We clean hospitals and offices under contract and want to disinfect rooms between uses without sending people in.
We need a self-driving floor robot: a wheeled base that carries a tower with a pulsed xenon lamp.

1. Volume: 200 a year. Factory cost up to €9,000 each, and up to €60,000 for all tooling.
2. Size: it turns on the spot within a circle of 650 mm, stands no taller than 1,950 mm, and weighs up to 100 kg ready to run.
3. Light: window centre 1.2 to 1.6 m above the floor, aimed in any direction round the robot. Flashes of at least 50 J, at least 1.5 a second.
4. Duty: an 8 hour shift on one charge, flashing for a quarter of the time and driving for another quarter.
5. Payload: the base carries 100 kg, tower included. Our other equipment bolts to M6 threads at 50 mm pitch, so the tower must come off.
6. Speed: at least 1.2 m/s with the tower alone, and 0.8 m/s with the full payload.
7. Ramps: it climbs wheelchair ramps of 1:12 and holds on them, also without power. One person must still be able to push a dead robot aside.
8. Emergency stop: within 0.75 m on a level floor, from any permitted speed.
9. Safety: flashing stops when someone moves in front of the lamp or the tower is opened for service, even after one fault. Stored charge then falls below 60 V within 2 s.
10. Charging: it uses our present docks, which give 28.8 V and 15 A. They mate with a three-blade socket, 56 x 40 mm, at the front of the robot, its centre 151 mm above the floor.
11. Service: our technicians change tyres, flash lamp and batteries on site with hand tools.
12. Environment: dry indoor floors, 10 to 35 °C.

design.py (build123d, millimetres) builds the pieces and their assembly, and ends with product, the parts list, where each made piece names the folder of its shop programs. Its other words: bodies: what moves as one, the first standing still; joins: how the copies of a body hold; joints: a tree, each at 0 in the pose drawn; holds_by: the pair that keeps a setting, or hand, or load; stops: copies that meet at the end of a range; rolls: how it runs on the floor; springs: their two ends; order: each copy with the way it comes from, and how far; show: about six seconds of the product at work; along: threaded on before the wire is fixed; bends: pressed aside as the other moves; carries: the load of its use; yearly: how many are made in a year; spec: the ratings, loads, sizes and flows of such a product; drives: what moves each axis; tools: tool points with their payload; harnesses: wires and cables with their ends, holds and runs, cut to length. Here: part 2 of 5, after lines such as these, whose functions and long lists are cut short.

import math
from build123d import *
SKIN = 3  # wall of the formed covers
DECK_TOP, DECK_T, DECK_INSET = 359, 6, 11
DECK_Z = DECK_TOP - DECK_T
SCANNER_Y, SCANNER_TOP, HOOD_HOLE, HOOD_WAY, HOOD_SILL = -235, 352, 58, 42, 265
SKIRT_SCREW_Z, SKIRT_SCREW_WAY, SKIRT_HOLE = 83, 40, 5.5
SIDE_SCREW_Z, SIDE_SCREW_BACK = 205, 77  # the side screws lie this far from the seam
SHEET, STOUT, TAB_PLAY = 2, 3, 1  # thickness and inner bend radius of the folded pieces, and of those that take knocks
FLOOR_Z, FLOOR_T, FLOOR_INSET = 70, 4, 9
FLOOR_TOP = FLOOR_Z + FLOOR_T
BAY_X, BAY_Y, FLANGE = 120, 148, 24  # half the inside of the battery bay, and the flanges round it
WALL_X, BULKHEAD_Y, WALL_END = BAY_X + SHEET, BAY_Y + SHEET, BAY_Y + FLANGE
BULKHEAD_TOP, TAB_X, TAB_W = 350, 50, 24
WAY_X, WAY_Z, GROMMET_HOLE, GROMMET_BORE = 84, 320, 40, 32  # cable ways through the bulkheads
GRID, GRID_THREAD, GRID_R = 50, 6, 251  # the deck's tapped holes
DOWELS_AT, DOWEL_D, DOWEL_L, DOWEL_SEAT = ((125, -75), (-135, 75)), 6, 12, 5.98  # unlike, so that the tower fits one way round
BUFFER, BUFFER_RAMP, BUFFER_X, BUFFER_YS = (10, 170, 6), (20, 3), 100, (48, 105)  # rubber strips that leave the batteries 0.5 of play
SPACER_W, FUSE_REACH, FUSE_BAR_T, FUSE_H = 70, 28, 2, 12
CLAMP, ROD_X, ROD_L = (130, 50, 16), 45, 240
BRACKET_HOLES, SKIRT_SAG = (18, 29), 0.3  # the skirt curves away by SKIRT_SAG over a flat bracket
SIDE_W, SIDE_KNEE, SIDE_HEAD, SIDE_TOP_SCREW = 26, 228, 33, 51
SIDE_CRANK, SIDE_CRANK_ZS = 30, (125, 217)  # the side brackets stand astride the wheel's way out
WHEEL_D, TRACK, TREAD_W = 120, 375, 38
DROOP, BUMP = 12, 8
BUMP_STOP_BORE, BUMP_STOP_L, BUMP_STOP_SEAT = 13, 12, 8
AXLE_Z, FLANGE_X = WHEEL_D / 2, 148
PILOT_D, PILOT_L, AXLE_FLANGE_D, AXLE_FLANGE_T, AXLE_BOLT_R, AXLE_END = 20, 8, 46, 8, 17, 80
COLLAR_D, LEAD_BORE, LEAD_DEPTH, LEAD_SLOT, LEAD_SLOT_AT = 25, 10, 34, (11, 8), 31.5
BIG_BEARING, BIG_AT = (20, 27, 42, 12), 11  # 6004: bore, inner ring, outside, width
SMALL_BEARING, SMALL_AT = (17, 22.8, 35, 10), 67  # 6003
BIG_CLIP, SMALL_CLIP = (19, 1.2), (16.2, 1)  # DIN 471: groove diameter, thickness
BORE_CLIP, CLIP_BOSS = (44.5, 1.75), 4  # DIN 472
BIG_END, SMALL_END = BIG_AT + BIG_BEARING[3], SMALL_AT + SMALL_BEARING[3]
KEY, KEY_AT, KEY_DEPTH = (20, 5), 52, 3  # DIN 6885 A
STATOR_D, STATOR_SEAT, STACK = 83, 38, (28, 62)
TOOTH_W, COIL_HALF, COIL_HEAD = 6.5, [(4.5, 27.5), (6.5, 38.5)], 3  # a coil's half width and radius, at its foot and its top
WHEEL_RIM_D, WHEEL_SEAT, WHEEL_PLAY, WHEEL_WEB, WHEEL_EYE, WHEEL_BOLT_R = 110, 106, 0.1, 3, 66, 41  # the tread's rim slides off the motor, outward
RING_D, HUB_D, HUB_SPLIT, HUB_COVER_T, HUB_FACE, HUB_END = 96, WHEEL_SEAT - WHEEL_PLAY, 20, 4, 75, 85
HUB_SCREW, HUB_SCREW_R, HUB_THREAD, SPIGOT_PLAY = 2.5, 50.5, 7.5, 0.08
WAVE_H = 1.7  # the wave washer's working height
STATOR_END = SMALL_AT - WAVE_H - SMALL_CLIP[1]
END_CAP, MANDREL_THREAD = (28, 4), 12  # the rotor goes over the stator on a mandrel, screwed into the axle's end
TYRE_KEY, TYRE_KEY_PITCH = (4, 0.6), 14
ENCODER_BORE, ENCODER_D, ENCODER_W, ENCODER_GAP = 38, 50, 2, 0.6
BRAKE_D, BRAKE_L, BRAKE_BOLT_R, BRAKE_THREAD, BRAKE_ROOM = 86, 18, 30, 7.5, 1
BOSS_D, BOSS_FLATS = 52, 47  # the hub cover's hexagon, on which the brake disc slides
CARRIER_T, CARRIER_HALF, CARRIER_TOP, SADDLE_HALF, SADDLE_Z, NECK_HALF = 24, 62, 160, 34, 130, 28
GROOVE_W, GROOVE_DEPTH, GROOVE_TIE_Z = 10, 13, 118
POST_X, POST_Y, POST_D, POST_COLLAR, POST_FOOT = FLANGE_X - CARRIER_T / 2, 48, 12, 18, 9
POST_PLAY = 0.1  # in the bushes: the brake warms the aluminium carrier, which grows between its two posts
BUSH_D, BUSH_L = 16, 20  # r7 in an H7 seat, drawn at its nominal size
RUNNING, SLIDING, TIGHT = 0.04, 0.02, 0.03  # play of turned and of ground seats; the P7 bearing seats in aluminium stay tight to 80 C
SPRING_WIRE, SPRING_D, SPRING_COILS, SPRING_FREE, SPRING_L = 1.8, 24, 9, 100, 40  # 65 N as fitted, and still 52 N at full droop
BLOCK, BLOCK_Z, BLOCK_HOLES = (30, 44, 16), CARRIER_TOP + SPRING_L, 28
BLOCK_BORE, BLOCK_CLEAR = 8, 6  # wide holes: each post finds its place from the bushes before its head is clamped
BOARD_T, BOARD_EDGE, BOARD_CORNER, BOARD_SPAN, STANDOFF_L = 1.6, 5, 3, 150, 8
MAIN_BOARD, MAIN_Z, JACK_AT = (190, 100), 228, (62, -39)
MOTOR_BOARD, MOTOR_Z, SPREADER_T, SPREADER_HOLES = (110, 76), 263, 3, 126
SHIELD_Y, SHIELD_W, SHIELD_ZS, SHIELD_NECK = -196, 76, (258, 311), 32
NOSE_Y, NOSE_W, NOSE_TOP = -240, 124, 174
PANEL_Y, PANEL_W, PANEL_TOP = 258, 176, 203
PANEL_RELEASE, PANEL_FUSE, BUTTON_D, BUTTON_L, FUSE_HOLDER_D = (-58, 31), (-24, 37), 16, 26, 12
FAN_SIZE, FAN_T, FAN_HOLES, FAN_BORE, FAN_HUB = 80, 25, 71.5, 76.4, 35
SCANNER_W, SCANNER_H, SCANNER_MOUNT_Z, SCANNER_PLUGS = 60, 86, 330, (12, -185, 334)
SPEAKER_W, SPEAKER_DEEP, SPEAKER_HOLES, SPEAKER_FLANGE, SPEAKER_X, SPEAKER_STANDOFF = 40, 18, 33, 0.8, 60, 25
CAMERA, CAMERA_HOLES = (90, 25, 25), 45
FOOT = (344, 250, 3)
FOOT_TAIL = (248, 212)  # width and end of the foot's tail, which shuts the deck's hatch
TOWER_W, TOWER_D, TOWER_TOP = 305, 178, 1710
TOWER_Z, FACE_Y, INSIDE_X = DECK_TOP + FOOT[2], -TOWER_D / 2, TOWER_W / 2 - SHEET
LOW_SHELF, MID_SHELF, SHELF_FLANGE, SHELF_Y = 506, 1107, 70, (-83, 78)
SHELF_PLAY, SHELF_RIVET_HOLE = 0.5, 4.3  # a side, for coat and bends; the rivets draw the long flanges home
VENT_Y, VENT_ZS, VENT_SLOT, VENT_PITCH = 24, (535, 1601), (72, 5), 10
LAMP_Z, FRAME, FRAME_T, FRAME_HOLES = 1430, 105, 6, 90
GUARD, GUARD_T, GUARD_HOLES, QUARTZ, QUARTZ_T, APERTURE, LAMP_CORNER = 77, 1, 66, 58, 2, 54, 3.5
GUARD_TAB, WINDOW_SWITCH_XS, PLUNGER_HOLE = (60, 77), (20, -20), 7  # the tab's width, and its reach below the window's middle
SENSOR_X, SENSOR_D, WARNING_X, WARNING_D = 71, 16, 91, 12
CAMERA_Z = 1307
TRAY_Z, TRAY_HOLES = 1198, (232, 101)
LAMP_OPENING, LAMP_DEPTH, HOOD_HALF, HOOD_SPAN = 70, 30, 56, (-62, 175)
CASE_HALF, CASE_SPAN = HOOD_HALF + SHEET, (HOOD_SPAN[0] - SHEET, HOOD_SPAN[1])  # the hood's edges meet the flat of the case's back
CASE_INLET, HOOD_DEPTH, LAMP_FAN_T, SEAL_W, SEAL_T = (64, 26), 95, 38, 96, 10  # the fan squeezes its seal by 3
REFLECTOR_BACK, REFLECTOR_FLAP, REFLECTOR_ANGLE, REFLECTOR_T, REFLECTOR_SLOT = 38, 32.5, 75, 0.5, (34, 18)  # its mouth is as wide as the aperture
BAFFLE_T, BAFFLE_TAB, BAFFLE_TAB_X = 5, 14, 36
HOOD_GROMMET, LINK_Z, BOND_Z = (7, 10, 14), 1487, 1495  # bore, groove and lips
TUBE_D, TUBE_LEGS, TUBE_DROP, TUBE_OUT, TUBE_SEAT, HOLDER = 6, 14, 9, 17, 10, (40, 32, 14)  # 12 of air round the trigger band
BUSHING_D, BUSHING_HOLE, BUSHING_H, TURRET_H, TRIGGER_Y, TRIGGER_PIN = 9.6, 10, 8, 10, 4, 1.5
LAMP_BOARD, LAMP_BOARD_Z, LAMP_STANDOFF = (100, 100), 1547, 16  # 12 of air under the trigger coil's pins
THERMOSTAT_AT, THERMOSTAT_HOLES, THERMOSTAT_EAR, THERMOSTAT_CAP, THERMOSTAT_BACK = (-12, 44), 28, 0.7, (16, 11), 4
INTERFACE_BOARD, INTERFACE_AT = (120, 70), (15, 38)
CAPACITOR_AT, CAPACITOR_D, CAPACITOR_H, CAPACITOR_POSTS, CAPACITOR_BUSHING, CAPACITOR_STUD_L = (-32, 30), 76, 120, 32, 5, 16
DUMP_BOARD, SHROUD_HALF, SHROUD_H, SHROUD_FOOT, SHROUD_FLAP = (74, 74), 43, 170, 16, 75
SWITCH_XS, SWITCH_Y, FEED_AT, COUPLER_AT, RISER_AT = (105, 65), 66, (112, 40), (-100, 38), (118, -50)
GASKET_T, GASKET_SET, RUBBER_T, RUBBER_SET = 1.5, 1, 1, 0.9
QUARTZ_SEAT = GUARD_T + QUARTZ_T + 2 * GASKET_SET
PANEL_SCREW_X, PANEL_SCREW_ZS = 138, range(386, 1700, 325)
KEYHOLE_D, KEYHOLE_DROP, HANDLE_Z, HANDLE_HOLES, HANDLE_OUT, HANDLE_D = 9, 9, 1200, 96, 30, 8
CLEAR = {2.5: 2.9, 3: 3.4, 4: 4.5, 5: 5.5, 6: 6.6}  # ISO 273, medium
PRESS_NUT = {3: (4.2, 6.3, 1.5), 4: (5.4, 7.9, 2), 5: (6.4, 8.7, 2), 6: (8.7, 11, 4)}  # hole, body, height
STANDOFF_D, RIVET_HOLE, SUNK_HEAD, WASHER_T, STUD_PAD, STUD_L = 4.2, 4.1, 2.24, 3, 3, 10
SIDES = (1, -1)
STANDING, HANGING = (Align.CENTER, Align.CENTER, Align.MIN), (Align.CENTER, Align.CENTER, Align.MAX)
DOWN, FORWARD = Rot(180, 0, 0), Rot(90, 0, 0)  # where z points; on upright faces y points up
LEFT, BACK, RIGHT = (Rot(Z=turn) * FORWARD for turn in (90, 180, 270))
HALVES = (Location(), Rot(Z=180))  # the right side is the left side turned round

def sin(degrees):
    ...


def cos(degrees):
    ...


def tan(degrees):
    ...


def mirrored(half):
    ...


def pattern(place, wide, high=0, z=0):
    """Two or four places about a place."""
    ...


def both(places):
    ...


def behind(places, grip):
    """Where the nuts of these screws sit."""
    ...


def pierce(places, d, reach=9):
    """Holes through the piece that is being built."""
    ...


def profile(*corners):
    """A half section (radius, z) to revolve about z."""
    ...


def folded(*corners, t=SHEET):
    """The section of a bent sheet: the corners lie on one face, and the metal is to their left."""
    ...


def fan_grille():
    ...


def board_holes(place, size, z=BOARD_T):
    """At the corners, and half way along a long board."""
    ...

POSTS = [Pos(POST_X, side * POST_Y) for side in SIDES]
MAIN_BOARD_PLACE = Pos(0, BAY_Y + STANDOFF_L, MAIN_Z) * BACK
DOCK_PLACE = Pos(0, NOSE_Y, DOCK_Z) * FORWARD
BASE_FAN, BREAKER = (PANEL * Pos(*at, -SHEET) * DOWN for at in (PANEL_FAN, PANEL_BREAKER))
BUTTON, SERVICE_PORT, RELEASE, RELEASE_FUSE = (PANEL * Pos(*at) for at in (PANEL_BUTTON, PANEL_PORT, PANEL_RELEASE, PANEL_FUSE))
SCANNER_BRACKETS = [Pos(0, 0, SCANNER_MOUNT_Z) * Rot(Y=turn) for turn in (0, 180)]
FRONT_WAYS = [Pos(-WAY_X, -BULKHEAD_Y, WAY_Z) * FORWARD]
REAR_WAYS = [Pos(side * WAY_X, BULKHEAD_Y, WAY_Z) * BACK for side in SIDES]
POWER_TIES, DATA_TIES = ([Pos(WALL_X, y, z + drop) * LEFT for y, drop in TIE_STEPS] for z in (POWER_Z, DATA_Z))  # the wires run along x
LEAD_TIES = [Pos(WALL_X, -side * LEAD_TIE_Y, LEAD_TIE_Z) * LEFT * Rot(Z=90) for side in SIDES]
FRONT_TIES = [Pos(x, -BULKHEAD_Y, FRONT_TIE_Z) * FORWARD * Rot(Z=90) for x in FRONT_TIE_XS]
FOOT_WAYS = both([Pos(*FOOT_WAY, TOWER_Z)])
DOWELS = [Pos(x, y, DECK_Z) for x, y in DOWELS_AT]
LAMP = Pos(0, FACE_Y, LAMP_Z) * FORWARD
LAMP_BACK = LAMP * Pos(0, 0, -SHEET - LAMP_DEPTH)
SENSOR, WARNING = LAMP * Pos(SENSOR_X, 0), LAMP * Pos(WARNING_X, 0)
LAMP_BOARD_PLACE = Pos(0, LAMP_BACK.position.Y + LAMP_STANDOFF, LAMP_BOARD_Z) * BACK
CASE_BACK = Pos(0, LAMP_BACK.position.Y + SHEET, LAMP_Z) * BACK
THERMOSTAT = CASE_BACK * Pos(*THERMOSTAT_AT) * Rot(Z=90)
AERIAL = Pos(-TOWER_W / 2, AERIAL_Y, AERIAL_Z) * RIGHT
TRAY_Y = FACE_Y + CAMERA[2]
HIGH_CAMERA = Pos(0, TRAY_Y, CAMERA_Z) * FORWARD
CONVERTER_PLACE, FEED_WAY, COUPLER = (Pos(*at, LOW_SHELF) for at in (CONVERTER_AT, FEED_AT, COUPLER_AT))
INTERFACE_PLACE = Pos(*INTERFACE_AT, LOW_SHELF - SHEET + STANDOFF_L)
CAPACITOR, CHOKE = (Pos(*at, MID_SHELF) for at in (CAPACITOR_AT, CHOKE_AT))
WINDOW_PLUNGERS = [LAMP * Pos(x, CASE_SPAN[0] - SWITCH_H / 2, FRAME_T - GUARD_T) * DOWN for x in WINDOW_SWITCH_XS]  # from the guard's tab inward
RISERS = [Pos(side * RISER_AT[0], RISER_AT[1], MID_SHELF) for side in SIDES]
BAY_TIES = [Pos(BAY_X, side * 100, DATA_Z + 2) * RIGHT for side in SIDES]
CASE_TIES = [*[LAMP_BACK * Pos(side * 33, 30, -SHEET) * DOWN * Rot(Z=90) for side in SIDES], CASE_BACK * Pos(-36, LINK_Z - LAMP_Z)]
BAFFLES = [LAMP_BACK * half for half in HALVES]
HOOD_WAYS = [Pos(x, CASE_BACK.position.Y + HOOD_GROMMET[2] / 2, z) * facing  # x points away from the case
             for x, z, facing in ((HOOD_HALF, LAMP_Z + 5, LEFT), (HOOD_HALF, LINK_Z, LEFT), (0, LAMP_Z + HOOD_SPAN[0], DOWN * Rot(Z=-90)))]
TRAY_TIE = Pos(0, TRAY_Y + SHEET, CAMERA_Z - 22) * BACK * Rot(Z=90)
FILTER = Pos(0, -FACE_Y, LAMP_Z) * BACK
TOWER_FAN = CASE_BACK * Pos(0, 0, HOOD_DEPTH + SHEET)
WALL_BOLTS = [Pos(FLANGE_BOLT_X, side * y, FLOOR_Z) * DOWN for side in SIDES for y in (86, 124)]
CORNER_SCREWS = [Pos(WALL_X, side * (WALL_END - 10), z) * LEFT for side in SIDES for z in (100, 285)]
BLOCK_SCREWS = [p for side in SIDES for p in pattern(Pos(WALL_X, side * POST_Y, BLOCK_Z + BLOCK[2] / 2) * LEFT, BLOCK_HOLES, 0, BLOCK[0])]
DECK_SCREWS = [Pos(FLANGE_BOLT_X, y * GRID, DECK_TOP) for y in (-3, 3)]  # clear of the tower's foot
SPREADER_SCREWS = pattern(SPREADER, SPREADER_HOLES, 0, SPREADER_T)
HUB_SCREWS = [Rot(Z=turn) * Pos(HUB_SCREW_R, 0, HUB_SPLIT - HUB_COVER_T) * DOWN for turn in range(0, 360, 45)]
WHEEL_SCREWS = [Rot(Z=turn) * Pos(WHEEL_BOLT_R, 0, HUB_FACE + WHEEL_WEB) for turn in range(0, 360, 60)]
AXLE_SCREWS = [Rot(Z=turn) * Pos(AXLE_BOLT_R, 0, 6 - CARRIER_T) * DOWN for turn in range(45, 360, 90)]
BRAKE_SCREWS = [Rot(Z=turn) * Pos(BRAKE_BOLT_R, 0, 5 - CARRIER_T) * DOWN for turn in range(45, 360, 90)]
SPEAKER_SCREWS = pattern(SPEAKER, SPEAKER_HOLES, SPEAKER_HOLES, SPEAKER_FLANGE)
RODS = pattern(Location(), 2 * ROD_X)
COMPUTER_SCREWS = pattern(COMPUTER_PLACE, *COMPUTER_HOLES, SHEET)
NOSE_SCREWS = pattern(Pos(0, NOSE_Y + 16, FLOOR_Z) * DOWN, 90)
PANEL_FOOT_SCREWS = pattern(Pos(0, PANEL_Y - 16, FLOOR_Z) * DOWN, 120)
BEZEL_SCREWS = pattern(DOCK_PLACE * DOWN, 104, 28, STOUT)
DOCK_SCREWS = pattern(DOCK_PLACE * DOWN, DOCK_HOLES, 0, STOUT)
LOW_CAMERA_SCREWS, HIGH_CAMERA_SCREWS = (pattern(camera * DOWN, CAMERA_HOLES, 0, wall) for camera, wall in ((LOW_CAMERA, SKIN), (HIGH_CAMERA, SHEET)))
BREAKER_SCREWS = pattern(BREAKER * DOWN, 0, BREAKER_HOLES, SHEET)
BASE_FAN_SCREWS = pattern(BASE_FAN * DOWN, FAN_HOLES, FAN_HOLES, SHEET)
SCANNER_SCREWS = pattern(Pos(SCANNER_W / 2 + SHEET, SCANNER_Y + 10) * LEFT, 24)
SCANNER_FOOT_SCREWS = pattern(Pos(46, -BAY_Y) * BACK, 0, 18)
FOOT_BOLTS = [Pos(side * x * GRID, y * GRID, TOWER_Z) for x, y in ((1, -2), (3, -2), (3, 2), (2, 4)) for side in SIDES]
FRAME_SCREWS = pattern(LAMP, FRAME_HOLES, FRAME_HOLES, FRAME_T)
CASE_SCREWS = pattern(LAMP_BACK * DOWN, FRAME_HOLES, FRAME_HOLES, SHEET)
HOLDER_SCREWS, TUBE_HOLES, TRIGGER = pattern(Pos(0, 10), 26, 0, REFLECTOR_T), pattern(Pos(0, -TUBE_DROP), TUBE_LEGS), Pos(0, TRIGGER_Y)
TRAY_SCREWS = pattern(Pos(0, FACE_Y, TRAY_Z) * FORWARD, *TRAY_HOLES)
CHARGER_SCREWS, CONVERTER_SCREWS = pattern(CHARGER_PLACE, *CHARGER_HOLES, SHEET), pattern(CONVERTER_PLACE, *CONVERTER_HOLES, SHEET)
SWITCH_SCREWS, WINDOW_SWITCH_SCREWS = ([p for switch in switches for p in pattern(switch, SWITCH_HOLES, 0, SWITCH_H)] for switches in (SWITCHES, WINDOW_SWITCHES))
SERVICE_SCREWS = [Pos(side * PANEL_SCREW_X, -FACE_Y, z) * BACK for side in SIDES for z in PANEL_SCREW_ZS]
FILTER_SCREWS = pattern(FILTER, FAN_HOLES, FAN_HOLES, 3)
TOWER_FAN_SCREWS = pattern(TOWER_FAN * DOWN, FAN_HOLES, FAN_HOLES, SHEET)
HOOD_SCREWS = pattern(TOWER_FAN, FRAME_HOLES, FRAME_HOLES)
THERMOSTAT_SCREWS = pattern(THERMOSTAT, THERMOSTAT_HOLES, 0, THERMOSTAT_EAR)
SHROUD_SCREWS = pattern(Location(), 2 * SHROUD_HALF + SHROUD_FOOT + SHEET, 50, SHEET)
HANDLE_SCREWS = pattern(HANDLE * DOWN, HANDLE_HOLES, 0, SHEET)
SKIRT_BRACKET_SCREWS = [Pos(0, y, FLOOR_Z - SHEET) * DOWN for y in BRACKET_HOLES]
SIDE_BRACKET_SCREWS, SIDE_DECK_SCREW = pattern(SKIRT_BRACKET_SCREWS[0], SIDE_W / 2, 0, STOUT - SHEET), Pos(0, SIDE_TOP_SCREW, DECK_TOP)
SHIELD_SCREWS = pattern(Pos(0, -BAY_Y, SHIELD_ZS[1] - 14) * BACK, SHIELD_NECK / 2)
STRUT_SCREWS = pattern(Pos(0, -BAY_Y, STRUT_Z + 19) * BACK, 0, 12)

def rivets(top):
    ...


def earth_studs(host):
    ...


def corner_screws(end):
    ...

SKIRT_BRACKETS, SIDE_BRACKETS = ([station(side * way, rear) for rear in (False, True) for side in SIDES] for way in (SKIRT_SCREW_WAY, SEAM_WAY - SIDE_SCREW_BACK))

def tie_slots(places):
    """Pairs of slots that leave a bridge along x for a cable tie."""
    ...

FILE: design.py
def make_side_wall():
    tip = WALL_X + FLANGE
    with BuildPart() as wall:
        extrude(Plane.XZ * folded((tip, DECK_Z), (BAY_X, DECK_Z), (BAY_X, FLOOR_TOP), (tip, FLOOR_TOP)), amount=WALL_END, both=True)
        with BuildSketch(Plane.YZ), Locations((0, FLOOR_TOP)):  # the foot gives way to the wheel carrier
            RectangleRounded(2 * CARRIER_HALF + 20, 20, 3)
        extrude(amount=tip, mode=Mode.SUBTRACT)
        with BuildSketch(Plane.YZ), Locations(*[(side * WALL_END, FLOOR_TOP) for side in SIDES]):  # and to the castors' nuts
            RectangleRounded(64, 20, 3)
        extrude(amount=tip, mode=Mode.SUBTRACT)
        pierce(WALL_BOLTS, PRESS_NUT[6][0])
        pierce(DECK_SCREWS + behind(BLOCK_SCREWS, BLOCK[0]), PRESS_NUT[5][0])
        pierce(SPREADER_SCREWS, PRESS_NUT[4][0])
        pierce(CORNER_SCREWS, CLEAR[5] + 0.5)
        pierce([post * Pos(0, 0, DECK_Z) for post in POSTS], 12)  # for the driver
        tie_slots(POWER_TIES + DATA_TIES + LEAD_TIES + BAY_TIES)
    return wall.part


def bulkhead(end):
    """The front (-1) or rear (1) wall of the battery bay."""
    with BuildPart() as wall:
        section = folded((-BAY_X, WALL_END), (-BAY_X, BAY_Y), (BAY_X, BAY_Y), (BAY_X, WALL_END))
        extrude(Pos(0, 0, FLOOR_TOP) * HALVES[end < 0] * section, amount=BULKHEAD_TOP - FLOOR_TOP)
        with Locations(*pattern(Pos(0, end * (BAY_Y + SHEET / 2), FLOOR_TOP), 2 * TAB_X)):
            Box(TAB_W, SHEET, FLOOR_T - 0.5, align=HANGING)
        pierce(corner_screws(end), PRESS_NUT[5][0])
        pierce(REAR_WAYS if end > 0 else FRONT_WAYS, GROMMET_HOLE)
    return wall.part


def make_front_bulkhead():
    with BuildPart() as wall:
        add(bulkhead(-1))
        with BuildSketch(Plane.XZ), Locations((0, BULKHEAD_TOP)):  # notch for the scanner's plugs
            RectangleRounded(SCANNER_W, 64, 6)
        extrude(amount=WALL_END, mode=Mode.SUBTRACT)
        pierce(COMPUTER_SCREWS, PRESS_NUT[4][0])
        pierce(behind(SPEAKER_SCREWS, SPEAKER_STANDOFF), STANDOFF_D)
        pierce([b * s for b in SCANNER_BRACKETS for s in SCANNER_FOOT_SCREWS] + SHIELD_SCREWS + STRUT_SCREWS, CLEAR[4] + 0.5)
        tie_slots(FRONT_TIES)
    return wall.part


def make_rear_bulkhead():
    with BuildPart() as wall:
        add(bulkhead(1))
        pierce(board_holes(MAIN_BOARD_PLACE, MAIN_BOARD, -STANDOFF_L), STANDOFF_D)
        pierce(earth_studs("Rear bulkhead-1"), 5)
    return wall.part


def make_battery_mat():
    with BuildPart() as mat:
        with BuildSketch():
            RectangleRounded(2 * BAY_X - 8, 2 * BAY_Y - 10, 6)
        extrude(amount=SHEET)
        pierce(RODS, 8)
    return mat.part


def make_battery_buffer():
    # glued to the bay's walls, it keeps the cases off the screw ends
    (wide, long, thick), (ramp, drop) = BUFFER, BUFFER_RAMP
    with BuildPart() as strip:
        with BuildSketch(Plane.YZ):
            Polygon((0, 0), (long, 0), (long, thick - drop), (long - ramp, thick), (0, thick), align=None)
        extrude(amount=wide / 2, both=True)
    return strip.part


def make_battery_spacer():
    # stands between the batteries and keeps them off the tie rods
    return make_slab(SPACER_W, BUFFER[1], BUFFER[0], 3)


def make_clamp_bar():
    long, wide, high = CLAMP
    with BuildPart() as bar:
        extrude(Plane.YZ * folded((-wide / 2, high), (-wide / 2, 0), (wide / 2, 0), (wide / 2, high)), amount=long / 2, both=True)
        pierce(RODS, CLEAR[6])
    return bar.part


def make_clamp_pad():
    with BuildPart() as pad:
        with BuildSketch():
            RectangleRounded(CLAMP[0], CLAMP[1] - 4 * SHEET, 3)
        extrude(amount=SHEET)
        pierce(RODS, 8)
    return pad.part


def make_skirt_bracket():
    face, low = SKIN + SKIRT_SAG, FLOOR_Z - SHEET
    with BuildPart() as bracket:
        extrude(Plane.YZ * folded((face, SKIRT_SCREW_Z + 8), (face, low), (BRACKET_HOLES[1] + 8, low)), amount=13, both=True)
        pierce(SKIRT_BRACKET_SCREWS, CLEAR[4] + 0.5)
        pierce([Pos(0, 0, SKIRT_SCREW_Z) * FORWARD], PRESS_NUT[4][0])
    return bracket.part


def make_side_bracket():
    # a post from floor plate to deck, which carries the skirt and backs the white cover
    face, low, half, (crank, top) = SKIN + SKIRT_SAG, FLOOR_Z - STOUT, SIDE_W / 2, SIDE_CRANK_ZS
    with BuildPart() as bracket:
        section = folded((SIDE_TOP_SCREW + 11, DECK_Z), (SIDE_HEAD, DECK_Z), (face, SIDE_KNEE), (face, low), (BRACKET_HOLES[0] + 8, low), t=STOUT)
        extrude(Plane.YZ * section, amount=SIDE_CRANK + SIDE_W, both=True)
        with BuildSketch(Plane.XZ) as outline:
            Polygon((-half, 0), (half, 0), (half, crank), (SIDE_CRANK + half, crank + 2 * SIDE_CRANK), (SIDE_CRANK + half, DECK_TOP), (SIDE_CRANK - half, DECK_TOP),
                    (SIDE_CRANK - half, top), (-half, top), align=None)
            fillet(outline.vertices().filter_by_position(Axis.Y, crank, top), 4)
        extrude(amount=-2 * SIDE_TOP_SCREW, mode=Mode.INTERSECT)
        pierce(SIDE_BRACKET_SCREWS, CLEAR[4] + 0.5)
        pierce([Pos(0, 0, z) * FORWARD for z in (SKIRT_SCREW_Z, SIDE_SCREW_Z)], PRESS_NUT[4][0])
        pierce([Pos(SIDE_CRANK, 0) * SIDE_DECK_SCREW], PRESS_NUT[5][0], 12)
    return bracket.part


def make_mirrored_side_bracket():
    with BuildPart() as bracket:
        add(make_side_bracket())
        mirror(about=Plane.YZ, mode=Mode.REPLACE)
    return bracket.part


def make_scanner_shield():
    # closes the front cover's opening behind the hood
    low, top = SHIELD_ZS
    with BuildPart() as shield:
        extrude(Plane.YZ * folded((-BULKHEAD_Y, top - FLANGE), (-BULKHEAD_Y, top), (SHIELD_Y, top), (SHIELD_Y, low)), amount=SHIELD_NECK / 2, both=True)
        with BuildSketch(Plane.XZ.offset(-SHIELD_Y)), Locations((0, low)):
            RectangleRounded(SHIELD_W, top - low - 3 * SHEET, 3, align=(Align.CENTER, Align.MIN))
        extrude(amount=-SHEET)
        pierce(SHIELD_SCREWS, PRESS_NUT[4][0])
    return shield.part


def make_nose_bracket():
    with BuildPart() as bracket:
        extrude(Plane.YZ * folded((NOSE_Y, NOSE_TOP), (NOSE_Y, FLOOR_TOP), (NOSE_Y + FLANGE + 12, FLOOR_TOP), t=STOUT), amount=NOSE_W / 2, both=True)
        with BuildSketch(Plane(DOCK_PLACE)):
            RectangleRounded(28, 22, 5)
        extrude(amount=-STOUT, mode=Mode.SUBTRACT)
        pierce(BEZEL_SCREWS + DOCK_SCREWS, CLEAR[4])
        pierce(NOSE_SCREWS, PRESS_NUT[4][0])
    return bracket.part


def make_scanner_bracket():
    with BuildPart() as bracket:
        extrude(folded((SCANNER_W / 2 + FLANGE, -BULKHEAD_Y), (SCANNER_W / 2, -BULKHEAD_Y), (SCANNER_W / 2, SCANNER_Y - 10)), amount=17, both=True)
        pierce(SCANNER_FOOT_SCREWS, PRESS_NUT[4][0])
        pierce(SCANNER_SCREWS[1:], CLEAR[3])
        with BuildSketch(Plane(SCANNER_SCREWS[0])):  # a slot, to level the scan plane
            SlotOverall(CLEAR[3] + 2, CLEAR[3], rotation=90)
        extrude(amount=-SHEET, mode=Mode.SUBTRACT)
    return bracket.part


def make_port_panel():
    with BuildPart() as panel:
        extrude(Plane.YZ * folded((PANEL_Y - FLANGE - SHEET, FLOOR_TOP), (PANEL_Y, FLOOR_TOP), (PANEL_Y, PANEL_TOP)), amount=PANEL_W / 2, both=True)
        extrude(BASE_FAN * fan_grille(), amount=-SHEET, mode=Mode.SUBTRACT)
        with BuildSketch(Plane(BREAKER)):
            RectangleRounded(15, 29, 1)
        extrude(amount=-SHEET, mode=Mode.SUBTRACT)
        pierce(BASE_FAN_SCREWS, 5.2)
        pierce(BREAKER_SCREWS, CLEAR[3])
        pierce([BUTTON, RELEASE], BUTTON_D + 0.2)
        pierce([RELEASE_FUSE], FUSE_HOLDER_D + 0.3)
        pierce([SERVICE_PORT], 22.3)
        pierce(PANEL_FOOT_SCREWS, PRESS_NUT[4][0])
        pierce([bracket * SKIRT_BRACKET_SCREWS[1] for bracket in SKIRT_BRACKETS[2:]], CLEAR[4])  # over the tips of two screws
    return panel.part


def make_heat_spreader():
    with BuildPart() as plate:
        with BuildSketch():
            RectangleRounded(SPREADER_HOLES + 14, MOTOR_BOARD[1] + 4, 4)
        extrude(amount=SPREADER_T)
        pierce(pattern(Location(), SPREADER_HOLES), CLEAR[4])
        pierce(board_holes(Location(), MOTOR_BOARD), STANDOFF_D)
    return plate.part


def bare_board(size):
    with BuildPart() as board:
        with BuildSketch():
            RectangleRounded(*size, BOARD_CORNER)
        extrude(amount=BOARD_T)
        pierce(board_holes(Location(), size), 3.2)
    return board.part


def make_main_board():
    with BuildPart() as board:
        add(bare_board(MAIN_BOARD))
        pierce(pattern(Pos(*JACK_AT), 11.43), 3.25)  # pegs of the RJ45 jack
    return board.part


def make_motor_board():
    return bare_board(MOTOR_BOARD)


def make_interface_board():
    return bare_board(INTERFACE_BOARD)


def make_lamp_board():
    return bare_board(LAMP_BOARD)


def make_dump_board():
    # on the capacitor's studs under nuts of its own, so that it stays when the leads come off
    with BuildPart() as board:
        add(make_slab(*DUMP_BOARD, BOARD_T, BOARD_CORNER))
        pierce(pattern(Location(), CAPACITOR_POSTS), 6.4)
    return board.part


# ---------------------------------------------------------------- wheel module
def chamfered(*steps):
    """Corners (radius, z) of a turned outline; a third number chamfers that corner."""
    corners = []
    for k, (r, z, *size) in enumerate(steps):
        here = Vector(r, z)
        cut = [here + (Vector(steps[n % len(steps)][:2]) - here).normalized() * size[0] for n in (k - 1, k + 1)] if size else [here]
        corners += [(round(p.X, 3), round(p.Y, 3)) for p in cut]
    return corners


# The outer rings turn under the load and are shrunk in; the inner rings stand still and slide on, so that the wave washer preloads both bearings.
# The big bearing locates the wheel both ways: each of its rings lies between a shoulder and a circlip.
BIG_SEAT, SMALL_SEAT = BIG_BEARING[0] - SLIDING, SMALL_BEARING[0] - SLIDING
AXLE_OUTLINE = chamfered((0, -PILOT_L), ((PILOT_D - RUNNING) / 2, -PILOT_L, 0.8), ((PILOT_D - RUNNING) / 2, 0), (AXLE_FLANGE_D / 2, 0, 0.5),
                         (AXLE_FLANGE_D / 2, AXLE_FLANGE_T, 0.5), (COLLAR_D / 2, AXLE_FLANGE_T), (COLLAR_D / 2, BIG_AT), (BIG_SEAT / 2, BIG_AT),
                         (BIG_SEAT / 2, STATOR_SEAT, 0.4), (SMALL_SEAT / 2, STATOR_SEAT), (SMALL_SEAT / 2, AXLE_END, 1), (0, AXLE_END))
SHELL_OUTSIDE = chamfered((RING_D / 2 + 1, HUB_SPLIT), (HUB_D / 2, HUB_SPLIT, 0.4), (HUB_D / 2, SMALL_AT + 2), (HUB_D / 2 - 1.5, HUB_FACE), (23, HUB_FACE), (23, HUB_END, 2),
                          (0, HUB_END))[1:-1]
WHEEL_FACE = HUB_FACE + WHEEL_WEB
WHEEL_OUTSIDE = chamfered((0, HUB_SPLIT), (WHEEL_RIM_D / 2, HUB_SPLIT, 0.3), (WHEEL_RIM_D / 2, WHEEL_FACE, 1), (0, WHEEL_FACE))[1:-1]
WHEEL_INSIDE = chamfered((WHEEL_RIM_D, HUB_SPLIT), (WHEEL_SEAT / 2, HUB_SPLIT, 0.5), (WHEEL_SEAT / 2, HUB_FACE, 0.8), (WHEEL_EYE / 2, HUB_FACE, 0.3), (WHEEL_EYE / 2, WHEEL_FACE))[1:]
RING_SEAT_R, RING_SEAT_END = ENCODER_D / 2 + 0.03, SMALL_AT + ENCODER_W / 2
SHELL_INSIDE = chamfered((HUB_D / 2, HUB_SPLIT), (RING_D / 2, HUB_SPLIT, 0.5), (RING_D / 2, STACK[1] + 1), (RING_D / 2 - 3, STACK[1] + 1), (RING_D / 2 - 3, SMALL_AT),
                         (RING_SEAT_R, SMALL_AT), (RING_SEAT_R, RING_SEAT_END), ((SMALL_BEARING[2] - TIGHT) / 2, RING_SEAT_END, 0.5), ((SMALL_BEARING[2] - TIGHT) / 2, SMALL_END),
                         (END_CAP[0] / 2, SMALL_END), (END_CAP[0] / 2, HUB_END, 0.5), (HUB_D / 2, HUB_END))[1:-1]
TYRE_KEYS = [TRACK / 2 - FLANGE_X + (side * TYRE_KEY_PITCH - TYRE_KEY[0]) / 2 for side in SIDES]
LIP_R, LIP_AT = COLLAR_D / 2 + 0.3, AXLE_FLANGE_T + 1  # a gap seal round the axle's collar
COVER_FACE, COVER_END, WELL_D, WELL_END = HUB_SPLIT - HUB_COVER_T, BIG_END + CLIP_BOSS, BRAKE_D + 2 * BRAKE_ROOM, BRAKE_L + BRAKE_ROOM
COVER_OUTSIDE = chamfered((LIP_R, LIP_AT), (BOSS_D / 2, LIP_AT, 0.5), (BOSS_D / 2, COVER_FACE), (HUB_D / 2, COVER_FACE), (HUB_D / 2, HUB_SPLIT), ((RING_D - SPIGOT_PLAY) / 2, HUB_SPLIT),
                          ((RING_D - SPIGOT_PLAY) / 2, BIG_END, 0.5), (BOSS_D / 2, BIG_END), (BOSS_D / 2, COVER_END, 0.5), (0, COVER_END))[1:-1]
COVER_INSIDE = chamfered((HUB_D / 2, COVER_END), ((BIG_BEARING[2] - TIGHT) / 2, COVER_END, 0.5), ((BIG_BEARING[2] - TIGHT) / 2, BIG_AT),
                         (18, BIG_AT), (18, BIG_AT - 0.5), (LIP_R, BIG_AT - 0.5), (LIP_R, LIP_AT))[1:]
POST_STOP, POST_TOP, POST_PILOT, POST_THREAD, POST_ROOT = CARRIER_TOP + BUMP - FLOOR_TOP, BLOCK_Z - FLOOR_TOP, 3, 14, 0.8
POST_OUTLINE = chamfered((0, -POST_PILOT), ((POST_FOOT - RUNNING) / 2, -POST_PILOT, 0.3), ((POST_FOOT - RUNNING) / 2, 0), ((POST_D - POST_PLAY) / 2, 0, 0.3),
                         ((POST_D - POST_PLAY) / 2, POST_STOP), (POST_COLLAR / 2, POST_STOP), (POST_COLLAR / 2, POST_TOP, 1), (0, POST_TOP))


def tapped(places, size, pitch, depth):
    """Blind tapped holes against z, with the tap drill three pitches deeper."""
    with Locations(*places):
        Cylinder(size / 2, depth, align=HANGING, mode=Mode.SUBTRACT)
        Cylinder((size - pitch) / 2, depth + 3 * pitch, align=HANGING, mode=Mode.SUBTRACT)


def make_axle():
    with BuildPart() as axle:
        revolve(profile(*AXLE_OUTLINE))
        for (d, t), z in ((BIG_CLIP, BIG_END), (SMALL_CLIP, STATOR_END)):
            revolve(profile((d / 2, z), (d, z), (d, z + t + 0.1), (d / 2, z + t + 0.1)), mode=Mode.SUBTRACT)
        r = LEAD_BORE / 2
        revolve(profile((0, -PILOT_L), (r + 1.5, -PILOT_L), (r, 1.5 - PILOT_L), (r, LEAD_DEPTH), (0, LEAD_DEPTH + r * tan(20))), mode=Mode.SUBTRACT)
        for slot, at, floor in ((LEAD_SLOT, LEAD_SLOT_AT, 0), (KEY, KEY_AT, SMALL_BEARING[0] / 2 - KEY_DEPTH)):
            with BuildSketch(Plane(Pos(0, floor, at) * BACK)):
                SlotOverall(*slot, rotation=90)
            extrude(amount=12, mode=Mode.SUBTRACT)
        pierce(AXLE_SCREWS, 5, 30)
        tapped([Pos(0, 0, AXLE_END)], 6, 1, MANDREL_THREAD)
    return axle.part


def tyre_keys():
    wide, deep = TYRE_KEY
    return [Pos(0, 0, z) * ring(WHEEL_RIM_D - 2 * deep, WHEEL_RIM_D, wide) for z in TYRE_KEYS]


def brake_hub(play=0):
    with BuildSketch() as hub:
        RegularPolygon(BOSS_FLATS / 2 + play, 6, major_radius=False)
        Circle(BOSS_D / 2 + 0.2 + play, mode=Mode.INTERSECT)  # clear of the turned corners
    return hub.sketch


def make_hub_shell():
    with BuildPart() as shell:
        revolve(profile(*SHELL_OUTSIDE, *SHELL_INSIDE[::-1]))
        tapped([screw * Pos(0, 0, -HUB_COVER_T) for screw in HUB_SCREWS], HUB_SCREW, 0.45, HUB_THREAD)
        pierce(WHEEL_SCREWS, 4, 12)
    return shell.part


def make_wheel_rim():
    with BuildPart() as rim:
        revolve(profile(*WHEEL_OUTSIDE, *WHEEL_INSIDE[::-1]))
        add(tyre_keys(), mode=Mode.SUBTRACT)
        pierce(WHEEL_SCREWS, CLEAR[4])
    return rim.part

def make_hub_cover():
    groove, thick = BORE_CLIP
    with BuildPart() as cover:
        revolve(profile(*COVER_OUTSIDE, *COVER_INSIDE))
        with BuildSketch():  # a well for the brake, round the hexagon
            Circle(WELL_D / 2)
            add(brake_hub(), mode=Mode.SUBTRACT)
        extrude(amount=WELL_END, mode=Mode.SUBTRACT)
        with Locations((0, 0, BIG_END)):
            Cylinder(groove / 2, thick + 0.1, align=STANDING, mode=Mode.SUBTRACT)
        pierce(HUB_SCREWS, CLEAR[HUB_SCREW])
    return cover.part


def make_tyre():
    middle, half = TRACK / 2 - FLANGE_X, TREAD_W / 2
    with BuildPart() as tyre:
        with BuildSketch(Plane.XZ) as section:
            with BuildLine():
                Polyline((AXLE_Z - 1, middle + half), (WHEEL_RIM_D / 2, middle + half), (WHEEL_RIM_D / 2, middle - half), (AXLE_Z - 1, middle - half))
                ThreePointArc((AXLE_Z - 1, middle - half), (AXLE_Z, middle), (AXLE_Z - 1, middle + half))
            make_face()
            fillet(section.vertices().group_by(Axis.X)[-1], 2)
        revolve(axis=Axis.Z)
        add(tyre_keys())
    return tyre.part


CARRIER_TIE_HOLES = pattern(Pos(0, GROOVE_TIE_Z - AXLE_Z), 6)
BUSH_SEATS = [Pos(side * POST_Y, CARRIER_TOP - AXLE_Z, -CARRIER_T / 2) * Rot(-90, 0, 0) for side in SIDES]


def carrier_outline():
    """A neck for axle and brake, and two long ears for the bushes; the leads loop in the saddle between them."""
    low, saddle, top = (z - AXLE_Z for z in (FLOOR_TOP + DROOP, SADDLE_Z, CARRIER_TOP))
    with BuildSketch() as outline:
        Polygon(*mirrored([(NECK_HALF, -NECK_HALF), (NECK_HALF, low), (CARRIER_HALF, low), (CARRIER_HALF, top), (SADDLE_HALF, top), (SADDLE_HALF, saddle)]), align=None)
        outer = [v for v in outline.vertices() if abs(v.X) > SADDLE_HALF + 1 or v.Y > saddle + 1]
        fillet(outer, 2)
        fillet([v for v in outline.vertices() if abs(v.X) < SADDLE_HALF + 1 and v.Y < saddle + 1], 5.5)
    return outline.sketch


def make_wheel_carrier():
    with BuildPart() as carrier:
        extrude(carrier_outline(), amount=-CARRIER_T)
        CounterSinkHole(PILOT_D / 2, PILOT_D / 2 + 0.5, counter_sink_angle=90)
        for size, screws in ((5, AXLE_SCREWS), (4, BRAKE_SCREWS)):
            pierce(screws, CLEAR[size], CARRIER_T)
            with Locations(*screws):
                Cylinder(size, CARRIER_T, align=STANDING, mode=Mode.SUBTRACT)
        with Locations((0, 0, -CARRIER_T)):  # the motor's leads climb this groove
            Box(GROOVE_W, CARRIER_TOP, GROOVE_DEPTH, align=(Align.CENTER, Align.MIN, Align.MIN), mode=Mode.SUBTRACT)
        pierce(CARRIER_TIE_HOLES, 3, CARRIER_T)
        with Locations(*BUSH_SEATS):
            CounterSinkHole(BUSH_D / 2, BUSH_D / 2 + 0.3, depth=CARRIER_TOP - FLOOR_TOP, counter_sink_angle=90)
    return carrier.part


def make_guide_post():
    with BuildPart() as post:
        revolve(profile(*POST_OUTLINE))
        fillet(post.edges().filter_by(GeomType.CIRCLE).sort_by_distance((0, 0, POST_STOP))[0], POST_ROOT)
        tapped([Pos(0, 0, -POST_PILOT) * DOWN, Pos(0, 0, POST_TOP)], 6, 1, POST_THREAD)
    return post.part


def make_stop_block():
    with BuildPart() as block:
        with BuildSketch(), Locations((WALL_X + BLOCK[0] / 2 - POST_X, 0)):
            RectangleRounded(*BLOCK[:2], 2)
        extrude(amount=BLOCK[2])
        Hole(BLOCK_BORE / 2)
        pierce(pattern(Pos(0, 0, BLOCK[2] / 2) * LEFT, BLOCK_HOLES), BLOCK_CLEAR, BLOCK[0])
    return block.part


def ring(bore, outside, high, edge=0):
    with BuildPart() as part:
        Cylinder(outside / 2, high, align=STANDING)
        Hole(bore / 2)
        if edge:
            chamfer(part.edges().filter_by(GeomType.CIRCLE), edge)
    return part.part


def make_bump_stop():
    # it sticks in the carrier over the upper bush, and stiffens and damps the last 4 mm before the post's collar lands
    return ring(BUMP_STOP_BORE, BUSH_D + 0.1, BUMP_STOP_L, 0.4)


def make_spring():
    return ring(SPRING_D - 2 * SPRING_WIRE, SPRING_D, SPRING_L)


# ---------------------------------------------------------------- tower
SHELL_TABS = [Pos(x, FACE_Y + SHEET / 2) for x in (-2 * GRID, 2 * GRID)] + both([Pos(INSIDE_X + SHEET / 2, 0) * Rot(Z=90)])


def make_foot_plate():
    with BuildPart() as plate:
        with BuildSketch(Plane.XY.offset(DECK_TOP)) as outline:
            Rectangle(*FOOT[:2])
            Rectangle(*FOOT_TAIL, align=(Align.CENTER, Align.MIN))
            fillet(outline.vertices(), 5)
            with Locations(*SHELL_TABS):  # locate the shell for welding
                Rectangle(TAB_W + TAB_PLAY, FOOT[2], mode=Mode.SUBTRACT)
        extrude(amount=FOOT[2])
        pierce(FOOT_BOLTS, CLEAR[6] + 0.4)
        pierce(FOOT_WAYS, GROMMET_HOLE)
        pierce(DOWELS, DOWEL_D + 0.6, 12)
        pierce(earth_studs("Foot plate-1"), 5)
    return plate.part


def make_tower_shell():
    half, back = TOWER_W / 2, -FACE_Y - SHEET
    with BuildPart() as shell:
        extrude(Pos(0, 0, TOWER_Z) * folded(*mirrored([(FLANGE - half, back), (-half, back), (-half, FACE_Y)])), amount=TOWER_TOP - TOWER_Z)
        with Locations(*[Pos(0, 0, TOWER_Z) * tab for tab in SHELL_TABS]):
            Box(TAB_W, SHEET, FOOT[2] - 0.5, align=HANGING)
        with BuildSketch(Plane(LAMP)):
            RectangleRounded(LAMP_OPENING, LAMP_OPENING, 3)
            with Locations((0, CAMERA_Z - LAMP_Z)):
                SlotOverall(CAMERA[0] + 3, CAMERA[1] + 3)
        extrude(amount=-SHEET, mode=Mode.SUBTRACT)
        with BuildSketch(Plane.YZ), Locations(*[(VENT_Y, z) for z in VENT_ZS]), GridLocations(0, VENT_PITCH, 1, 5):
            SlotOverall(*VENT_SLOT)
        extrude(amount=half, both=True, mode=Mode.SUBTRACT)
        pierce([SENSOR], SENSOR_D + 0.3)
        pierce([WARNING, AERIAL], WARNING_D + 0.3)
        pierce(WINDOW_PLUNGERS, PLUNGER_HOLE)
        pierce(FRAME_SCREWS + TRAY_SCREWS, CLEAR[4])
        pierce(rivets(LOW_SHELF) + rivets(MID_SHELF) + rivets(TOWER_TOP), RIVET_HOLE)
        pierce(SERVICE_SCREWS, PRESS_NUT[4][0])
    return shell.part


def shelf(top, front, back):
    with BuildPart() as plate:
        section = folded(*mirrored([(INSIDE_X - SHELF_PLAY, top - SHELF_FLANGE), (INSIDE_X - SHELF_PLAY, top)]))
        extrude(Plane.XZ.offset(-back) * section, amount=back - front)
        pierce(rivets(top), SHELF_RIVET_HOLE)
    return plate.part


def make_lower_shelf():
    with BuildPart() as plate:
        add(shelf(LOW_SHELF, *SHELF_Y))
        pierce(CONVERTER_SCREWS, PRESS_NUT[4][0])
        pierce(board_holes(INTERFACE_PLACE, INTERFACE_BOARD, -STANDOFF_L), STANDOFF_D)
        pierce([FEED_WAY], GROMMET_HOLE)
        pierce([COUPLER], 22.3)
        pierce([stud * Pos(0, 0, LOW_SHELF - TOWER_Z) for stud in earth_studs("Foot plate-1")], 14)  # for the nut driver
    return plate.part


def make_middle_shelf():
    with BuildPart() as plate:
        add(shelf(MID_SHELF, *SHELF_Y))
        pierce(RISERS, GROMMET_HOLE)
        pierce([CAPACITOR], 13)
        pierce([CAPACITOR * screw for screw in SHROUD_SCREWS], PRESS_NUT[4][0])
        pierce([CHOKE], PRESS_NUT[5][0])
        pierce(SWITCH_SCREWS, PRESS_NUT[3][0], 14)
        with BuildSketch(Plane.XY.offset(MID_SHELF)), Locations((-RISER_AT[0] + 4, VENT_Y)), GridLocations(VENT_PITCH, 0, 5, 1):  # air for the converter below
            SlotOverall(*VENT_SLOT, rotation=90)
        extrude(amount=-SHEET, mode=Mode.SUBTRACT)
    return plate.part


def make_capacitor_shroud():
    # keeps a hand off the 600 V studs, and shows the dump board's charge lamp
    inner, top, end = SHROUD_HALF - SHEET, SHROUD_H - SHEET, SHROUD_HALF - 3 * SHEET
    with BuildPart() as shroud:
        extrude(Plane.XZ * folded(*mirrored([(-SHROUD_HALF - SHROUD_FOOT, 0), (-inner, 0), (-inner, top)])), amount=end, both=True)
        extrude(Plane.YZ * folded((SHROUD_HALF, SHROUD_H - SHROUD_FLAP), (SHROUD_HALF, SHROUD_H), (0, SHROUD_H)), amount=end, both=True)
        pierce(SHROUD_SCREWS, CLEAR[4])
    return shroud.part


def make_top_cap():
    front, back = FACE_Y + SHEET + 0.3, -FACE_Y - SHEET - 0.3
    with BuildPart() as cap:
        add(shelf(TOWER_TOP, front + SHEET, back - 2 * SHEET))
        with BuildSketch(Plane.XY.offset(TOWER_TOP)):  # the top fills the shell between its corners
            wide, narrow = INSIDE_X - 7, TOWER_W / 2 - FLANGE - 0.5
            Polygon(*mirrored([(wide, front), (wide, back - SHEET), (narrow, back - SHEET), (narrow, back)]), align=None)
        extrude(amount=-SHEET)
        with BuildSketch(Plane(AERIAL)), Locations((0, -FLANGE / 2)):  # gives way to the antenna's nut
            SlotCenterToCenter(FLANGE, FLANGE, rotation=90)
        extrude(amount=-3 * SHEET, mode=Mode.SUBTRACT)
    return cap.part


def make_service_panel():
    low, back = TOWER_Z + 5, -FACE_Y
    with BuildPart() as panel:
        extrude(Plane.YZ * folded((back - 16, low), (back, low), (back, TOWER_TOP)), amount=TOWER_W / 2 - FLANGE - 1, both=True)  # its lip finds the opening
        with Locations((0, back - SHEET / 2, TOWER_TOP)):
            Box(TOWER_W - 4 * SHEET, SHEET, TOWER_TOP - low - 6, align=HANGING)
        fillet(panel.edges().filter_by(Axis.Y).group_by(Axis.X)[0] + panel.edges().filter_by(Axis.Y).group_by(Axis.X)[-1], 2)
        extrude(FILTER * fan_grille(), amount=-SHEET, mode=Mode.SUBTRACT)
        pierce(FILTER_SCREWS, PRESS_NUT[4][0])
        pierce(HANDLE_SCREWS, CLEAR[4])
        pierce(SERVICE_SCREWS, CLEAR[4] + 0.5)
        with BuildSketch(Plane.XZ.offset(-back)), Locations((0, PANEL_SCREW_ZS[-1] - KEYHOLE_DROP)), GridLocations(2 * PANEL_SCREW_X, 0, 2, 1):
            Circle(KEYHOLE_D / 2)  # it hangs on its two top screws, which are only slackened
            Rectangle(CLEAR[4] + 0.5, KEYHOLE_DROP, align=(Align.CENTER, Align.MIN))
        extrude(amount=SHEET, mode=Mode.SUBTRACT)
        pierce(earth_studs("Service panel-1"), 5)
    return panel.part


def make_fan_seal():
    # foam between filter and fan, so that the fan draws outside air only
    with BuildPart() as seal:
        add(make_slab(SEAL_W, SEAL_W, SEAL_T, 5))
        Hole(FAN_BORE / 2)
        pierce(pattern(Location(), FAN_HOLES, FAN_HOLES), 9, SEAL_T)
    return seal.part


def make_power_tray():
    # carries the charger, and the upper camera on its tongue
    tip, hip, high = TRAY_HOLES[0] / 2 + 9, TRAY_HOLES[0] / 2 - 15, TRAY_HOLES[1] + 24
    with BuildPart() as tray:
        extrude(Pos(0, 0, TRAY_Z) * folded(*mirrored([(-tip, FACE_Y + SHEET), (-hip, FACE_Y + SHEET), (-hip, TRAY_Y)])), amount=high / 2, both=True)
        with BuildSketch(Plane(HIGH_CAMERA)), Locations((0, 12)):
            RectangleRounded(70, CAMERA_Z - TRAY_Z, 4, align=(Align.CENTER, Align.MAX))
        extrude(amount=-SHEET)
        pierce(TRAY_SCREWS + CHARGER_SCREWS, PRESS_NUT[4][0])
        pierce(HIGH_CAMERA_SCREWS, CLEAR[3])
        tie_slots([TRAY_TIE])
    return tray.part


def make_lamp_frame():
    with BuildPart() as frame:
        with BuildSketch():
            RectangleRounded(FRAME, FRAME, 2)
        extrude(amount=FRAME_T)
        for size, depth in ((GUARD + 0.4, GUARD_T), (QUARTZ + 0.4, QUARTZ_SEAT), (APERTURE, FRAME_T)):
            with BuildSketch(Plane.XY.offset(FRAME_T)):
                RectangleRounded(size, size, LAMP_CORNER)
            extrude(amount=-depth, mode=Mode.SUBTRACT)
        with BuildSketch(Plane.XY.offset(FRAME_T)):  # way out for the guard's tab
            Rectangle(GUARD_TAB[0] + 0.4, FRAME, align=(Align.CENTER, Align.MAX))
        extrude(amount=-GUARD_T, mode=Mode.SUBTRACT)
        pierce(pattern(Location(), FRAME_HOLES, FRAME_HOLES), CLEAR[4])
        pierce(pattern(Location(), GUARD_HOLES, GUARD_HOLES), 3)
    return frame.part


def make_window_gasket():
    # one on each face of the quartz, so that no metal presses on it
    # the foam is soft silicone sponge for 200 C
    with BuildPart() as gasket:
        with BuildSketch():
            RectangleRounded(QUARTZ, QUARTZ, LAMP_CORNER)
            RectangleRounded(APERTURE, APERTURE, LAMP_CORNER, mode=Mode.SUBTRACT)
        extrude(amount=GASKET_T)
    return gasket.part


def make_lamp_guard():
    with BuildPart() as guard:
        with BuildSketch():
            RectangleRounded(GUARD, GUARD, LAMP_CORNER)
            RectangleRounded(*GUARD_TAB, LAMP_CORNER, align=(Align.CENTER, Align.MAX))  # its tab presses the window switches
            with GridLocations(0, 7.5, 1, 7):
                RectangleRounded(APERTURE, 6, 1, mode=Mode.SUBTRACT)
        extrude(amount=GUARD_T)
        pierce(pattern(Location(), GUARD_HOLES, GUARD_HOLES), CLEAR[3])
    return guard.part


def make_reflector():
    # four flaps round the tube
    half, flare, deep = REFLECTOR_BACK / 2, REFLECTOR_FLAP * cos(REFLECTOR_ANGLE), REFLECTOR_FLAP * sin(REFLECTOR_ANGLE)
    with BuildPart() as flap:
        extrude(Plane.YZ * folded((0, 0), (half, 0), (half + flare, deep), t=REFLECTOR_T), amount=half - 2, both=True)
        with BuildSketch(Plane(Pos(0, half) * Rot(REFLECTOR_ANGLE, 0, 0))):
            Polygon(*mirrored([(half - 1 + 2 * cos(REFLECTOR_ANGLE), 2), (half - 1 + flare, REFLECTOR_FLAP)]), align=None)
        extrude(amount=REFLECTOR_T)
    with BuildPart() as reflector:
        with PolarLocations(0, 4):
            add(flap.part)
        for place in both([Pos(0, half) * Rot(REFLECTOR_ANGLE, 0, 0) * Pos(0, TUBE_OUT / sin(REFLECTOR_ANGLE))]):  # air rises past the tube
            with BuildSketch(Plane(place)):
                SlotOverall(*REFLECTOR_SLOT)
            extrude(amount=REFLECTOR_T, mode=Mode.SUBTRACT)
        pierce(HOLDER_SCREWS, CLEAR[3])
        pierce([*TUBE_HOLES, TRIGGER], BUSHING_HOLE)
    return reflector.part


def make_lamp_baffle():
    # shuts the case beside the reflector, so that the air must pass the tube; its tab stands in the case's back
    half, wall, recess, deep = REFLECTOR_BACK / 2, CASE_HALF - SHEET, LAMP_OPENING / 2, LAMP_DEPTH + SHEET
    with BuildPart() as baffle:
        with BuildSketch(Plane.XZ) as outline:
            Polygon((half, 0), (wall, 0), (wall, LAMP_DEPTH), (recess, LAMP_DEPTH), (recess, deep), (half + deep / tan(REFLECTOR_ANGLE), deep), align=None)
            fillet(outline.vertices().sort_by_distance((wall, 0))[0], SHEET)
            with Locations((BAFFLE_TAB_X, 0)):
                Rectangle(BAFFLE_TAB, 2 * SHEET)
        extrude(amount=BAFFLE_T / 2, both=True)
    return baffle.part


def lamp_box(half, span, back, deep, lid):
    """A folded box with closed corners that is open toward the front, and above too unless it has a lid."""
    low, high = (LAMP_Z + z for z in span)
    front, flat, forward = back - deep, deep - 3 * SHEET, (Align.CENTER, Align.MIN, Align.CENTER)
    with BuildPart() as box:
        extrude(Pos(0, 0, low + 2 * SHEET) * folded(*mirrored([(half, front), (half, back)])), amount=high - low - 2 * SHEET * (1 + lid))
        extrude(Plane.YZ * folded((front, low), (back, low), (back, high), *[(front, high)] * lid), amount=half - 3 * SHEET, both=True)
        with Locations(*[(0, front, z) for z in (low + SHEET / 2, high - SHEET / 2)[:1 + lid]]):
            Box(2 * (half - SHEET) - TAB_PLAY / 2, flat, SHEET, align=forward)
        with Locations(*pattern(Pos(0, front, (low + high) / 2), 2 * half - SHEET)):
            Box(SHEET, flat, high - low, align=forward)
    return box.part


def make_lamp_case():
    # a chimney: air comes in under the reflector, and leaves above, beside the tower's vents
    with BuildPart() as case:
        add(lamp_box(CASE_HALF, CASE_SPAN, CASE_BACK.position.Y, LAMP_DEPTH + SHEET - 0.5, lid=False))
        pierce(CASE_SCREWS, CLEAR[4])
        pierce([LAMP_BACK * screw for screw in HOLDER_SCREWS], CLEAR[3])
        pierce([LAMP_BACK * hole for hole in (*TUBE_HOLES, TRIGGER)], BUSHING_HOLE)
        pierce(board_holes(LAMP_BOARD_PLACE, LAMP_BOARD, -LAMP_STANDOFF), STANDOFF_D)
        pierce(THERMOSTAT_SCREWS, PRESS_NUT[3][0])
        pierce([THERMOSTAT], THERMOSTAT_CAP[0] + 0.5)
        pierce(WINDOW_SWITCH_SCREWS, PRESS_NUT[3][0], 14)
        pierce(earth_studs("Lamp case-1"), 5)
        with Locations(*[place * Pos(BAFFLE_TAB_X, 0) for place in BAFFLES]):
            Box(BAFFLE_TAB, BAFFLE_T, 3 * SHEET, mode=Mode.SUBTRACT)
        tie_slots(CASE_TIES)
        with BuildSketch(Plane(LAMP_BACK)), Locations((0, -REFLECTOR_BACK)):
            RectangleRounded(*CASE_INLET, 5)
        extrude(amount=-SHEET, mode=Mode.SUBTRACT)
    return case.part


def make_lamp_hood():
    # leads the fan's air into the lamp case, and shuts in the tube's holder and the 600 V board
    _, groove, lips = HOOD_GROMMET
    with BuildPart() as hood:
        add(lamp_box(HOOD_HALF, HOOD_SPAN, TOWER_FAN.position.Y, HOOD_DEPTH + SHEET, lid=True))
        pierce([TOWER_FAN], FAN_BORE)
        pierce(TOWER_FAN_SCREWS, 5.2)
        pierce(HOOD_SCREWS, CLEAR[4])
        for place in HOOD_WAYS:  # it slides on over the wires' grommets
            with BuildSketch(Plane(place)), Locations((-lips / 2, 0)):
                SlotCenterToCenter(lips, groove)
            extrude(amount=-SHEET, mode=Mode.SUBTRACT)
    return hood.part


# ---------------------------------------------------------------- bought: drive parts
def make_stator():
    low, high = STACK
    with BuildPart() as stator:
        revolve(profile((SMALL_BEARING[0] / 2, STATOR_SEAT + 0.4), (SMALL_BEARING[0] / 2 + 0.4, STATOR_SEAT), (23, STATOR_SEAT), (23, low), (27, low), (27, high), (23, high),
                        (23, STATOR_SEAT + 6), (15, STATOR_SEAT + 6), (15, STATOR_END), (SMALL_BEARING[0] / 2, STATOR_END)))
        with BuildSketch(Plane.XY.offset(low)):  # 18 teeth
            Circle(STATOR_D / 2)
            Circle(STATOR_D / 2 - 2, mode=Mode.SUBTRACT)
            with PolarLocations(STATOR_D / 2, 18, 10):
                Rectangle(6, 2, mode=Mode.SUBTRACT)
            with PolarLocations(33, 18):
                Rectangle(14, TOOTH_W)
        extrude(amount=high - low)
        with BuildSketch(Plane.XY.offset(low - COIL_HEAD)), PolarLocations(0, 18, -90):  # coils
            Polygon(*mirrored(COIL_HALF), align=None)
        extrude(amount=high - low + 2 * COIL_HEAD)
        with Locations((0, SMALL_BEARING[0] / 2, STATOR_SEAT)):
            Box(KEY[1], 4.6, SMALL_AT, align=STANDING, mode=Mode.SUBTRACT)
    return stator.part


def make_magnet_ring():
    with BuildPart() as rotor:
        with BuildSketch(Plane.XY.offset(STACK[0] - 1)):  # 20 poles in a steel ring
            Circle(RING_D / 2 - 0.03)
            Circle(STATOR_D / 2 + 0.5, mode=Mode.SUBTRACT)
            with PolarLocations(STATOR_D / 2, 20):
                Rectangle(7, 1.5, mode=Mode.SUBTRACT)
        extrude(amount=STACK[1] - STACK[0] + 2)
        chamfer(rotor.edges().filter_by(GeomType.CIRCLE).group_by(SortBy.RADIUS)[-1], 0.5)
    return rotor.part


def make_inner_ring(bore, shoulder, outside, wide):
    with BuildPart() as inner:
        add(ring(bore, shoulder, wide, 0.3))
        with Locations((0, 0, wide / 2)):  # raceway
            Torus((bore + outside) / 4, wide / 5 + 0.03, mode=Mode.SUBTRACT)
    return inner.part


def make_outer_ring(bore, shoulder, outside, wide):
    with BuildPart() as outer:
        add(ring(shoulder + 0.4, outside, wide, 0.3))
        with Locations((0, 0, wide / 2)):  # the row of balls
            Torus((bore + outside) / 4, wide / 5)
    return outer.part


def make_circlip(groove, thick):
    with BuildPart() as clip:
        with BuildSketch():
            with Locations((0, 0.5)):
                Circle(groove / 2 + 2)
            with Locations((0, -groove / 2 - 1)):
                RectangleRounded(10, 5, 1.5)
                Rectangle(3, 8, mode=Mode.SUBTRACT)
                with GridLocations(6.6, 0, 2, 1):
                    Circle(0.85, mode=Mode.SUBTRACT)
            Circle(groove / 2, mode=Mode.SUBTRACT)
        extrude(amount=thick)
    return clip.part


def make_bore_circlip():
    groove, thick = BORE_CLIP
    with BuildPart() as clip:
        with BuildSketch():
            Circle(groove / 2)
            with Locations((0, -0.8)):
                Circle(groove / 2 - 3.3, mode=Mode.SUBTRACT)
            with Locations((0, -groove / 2)):
                RectangleRounded(17, 13, 2)
                Rectangle(7, 16, mode=Mode.SUBTRACT)
            Circle(groove / 2, mode=Mode.INTERSECT)
            with Locations((0, 4.3 - groove / 2)), GridLocations(12, 0, 2, 1):
                Circle(1.25, mode=Mode.SUBTRACT)
        extrude(amount=thick)
    return clip.part


def make_end_cap():
    d, wide = END_CAP
    r = d / 2 + 0.1  # its rubber jacket is squeezed in the bore
    with BuildPart() as cap:
        revolve(profile(*chamfered((0, 0), (0, -1.2), (r - 1.6, -1.2), (r - 1.6, -wide), (r, -wide, 0.5), (r, 0, 0.3))))
    return cap.part


def make_wave_washer():
    # 2.7 high when free, drawn as fitted
    thick = 0.4
    wave = lambda r: Edge.make_spline([(r * cos(a), r * sin(a), (WAVE_H - thick) / 2 * (1 + cos(3 * a))) for a in range(0, 360, 10)], periodic=True)
    with BuildPart() as washer:
        extrude(Face.make_surface_from_curves(wave(8.7), wave(11.2)), amount=thick, dir=(0, 0, 1))
    return washer.part


def make_key():
    with BuildPart() as key:
        with BuildSketch():
            SlotOverall(*KEY)
        extrude(amount=KEY[1])
        chamfer(key.edges().filter_by(Plane.XY), 0.3)
    return key.part


def make_encoder_reader():
    with BuildPart() as reader:  # a ring-shaped board on the stator's yoke, with the sensor facing the magnetised ring
        with Locations((0, 0, STACK[1])):
            add(ring(ENCODER_BORE - 6, ENCODER_D + 3, BOARD_T))
        with Locations((0, (ENCODER_BORE + ENCODER_D) / 4, STACK[1])):
            Box(5, 5, RING_SEAT_END - ENCODER_W - ENCODER_GAP - STACK[1], align=STANDING)
    return reader.part


BRAKE_THREADS = [Pos(screw.position.X, screw.position.Y) for screw in BRAKE_SCREWS]
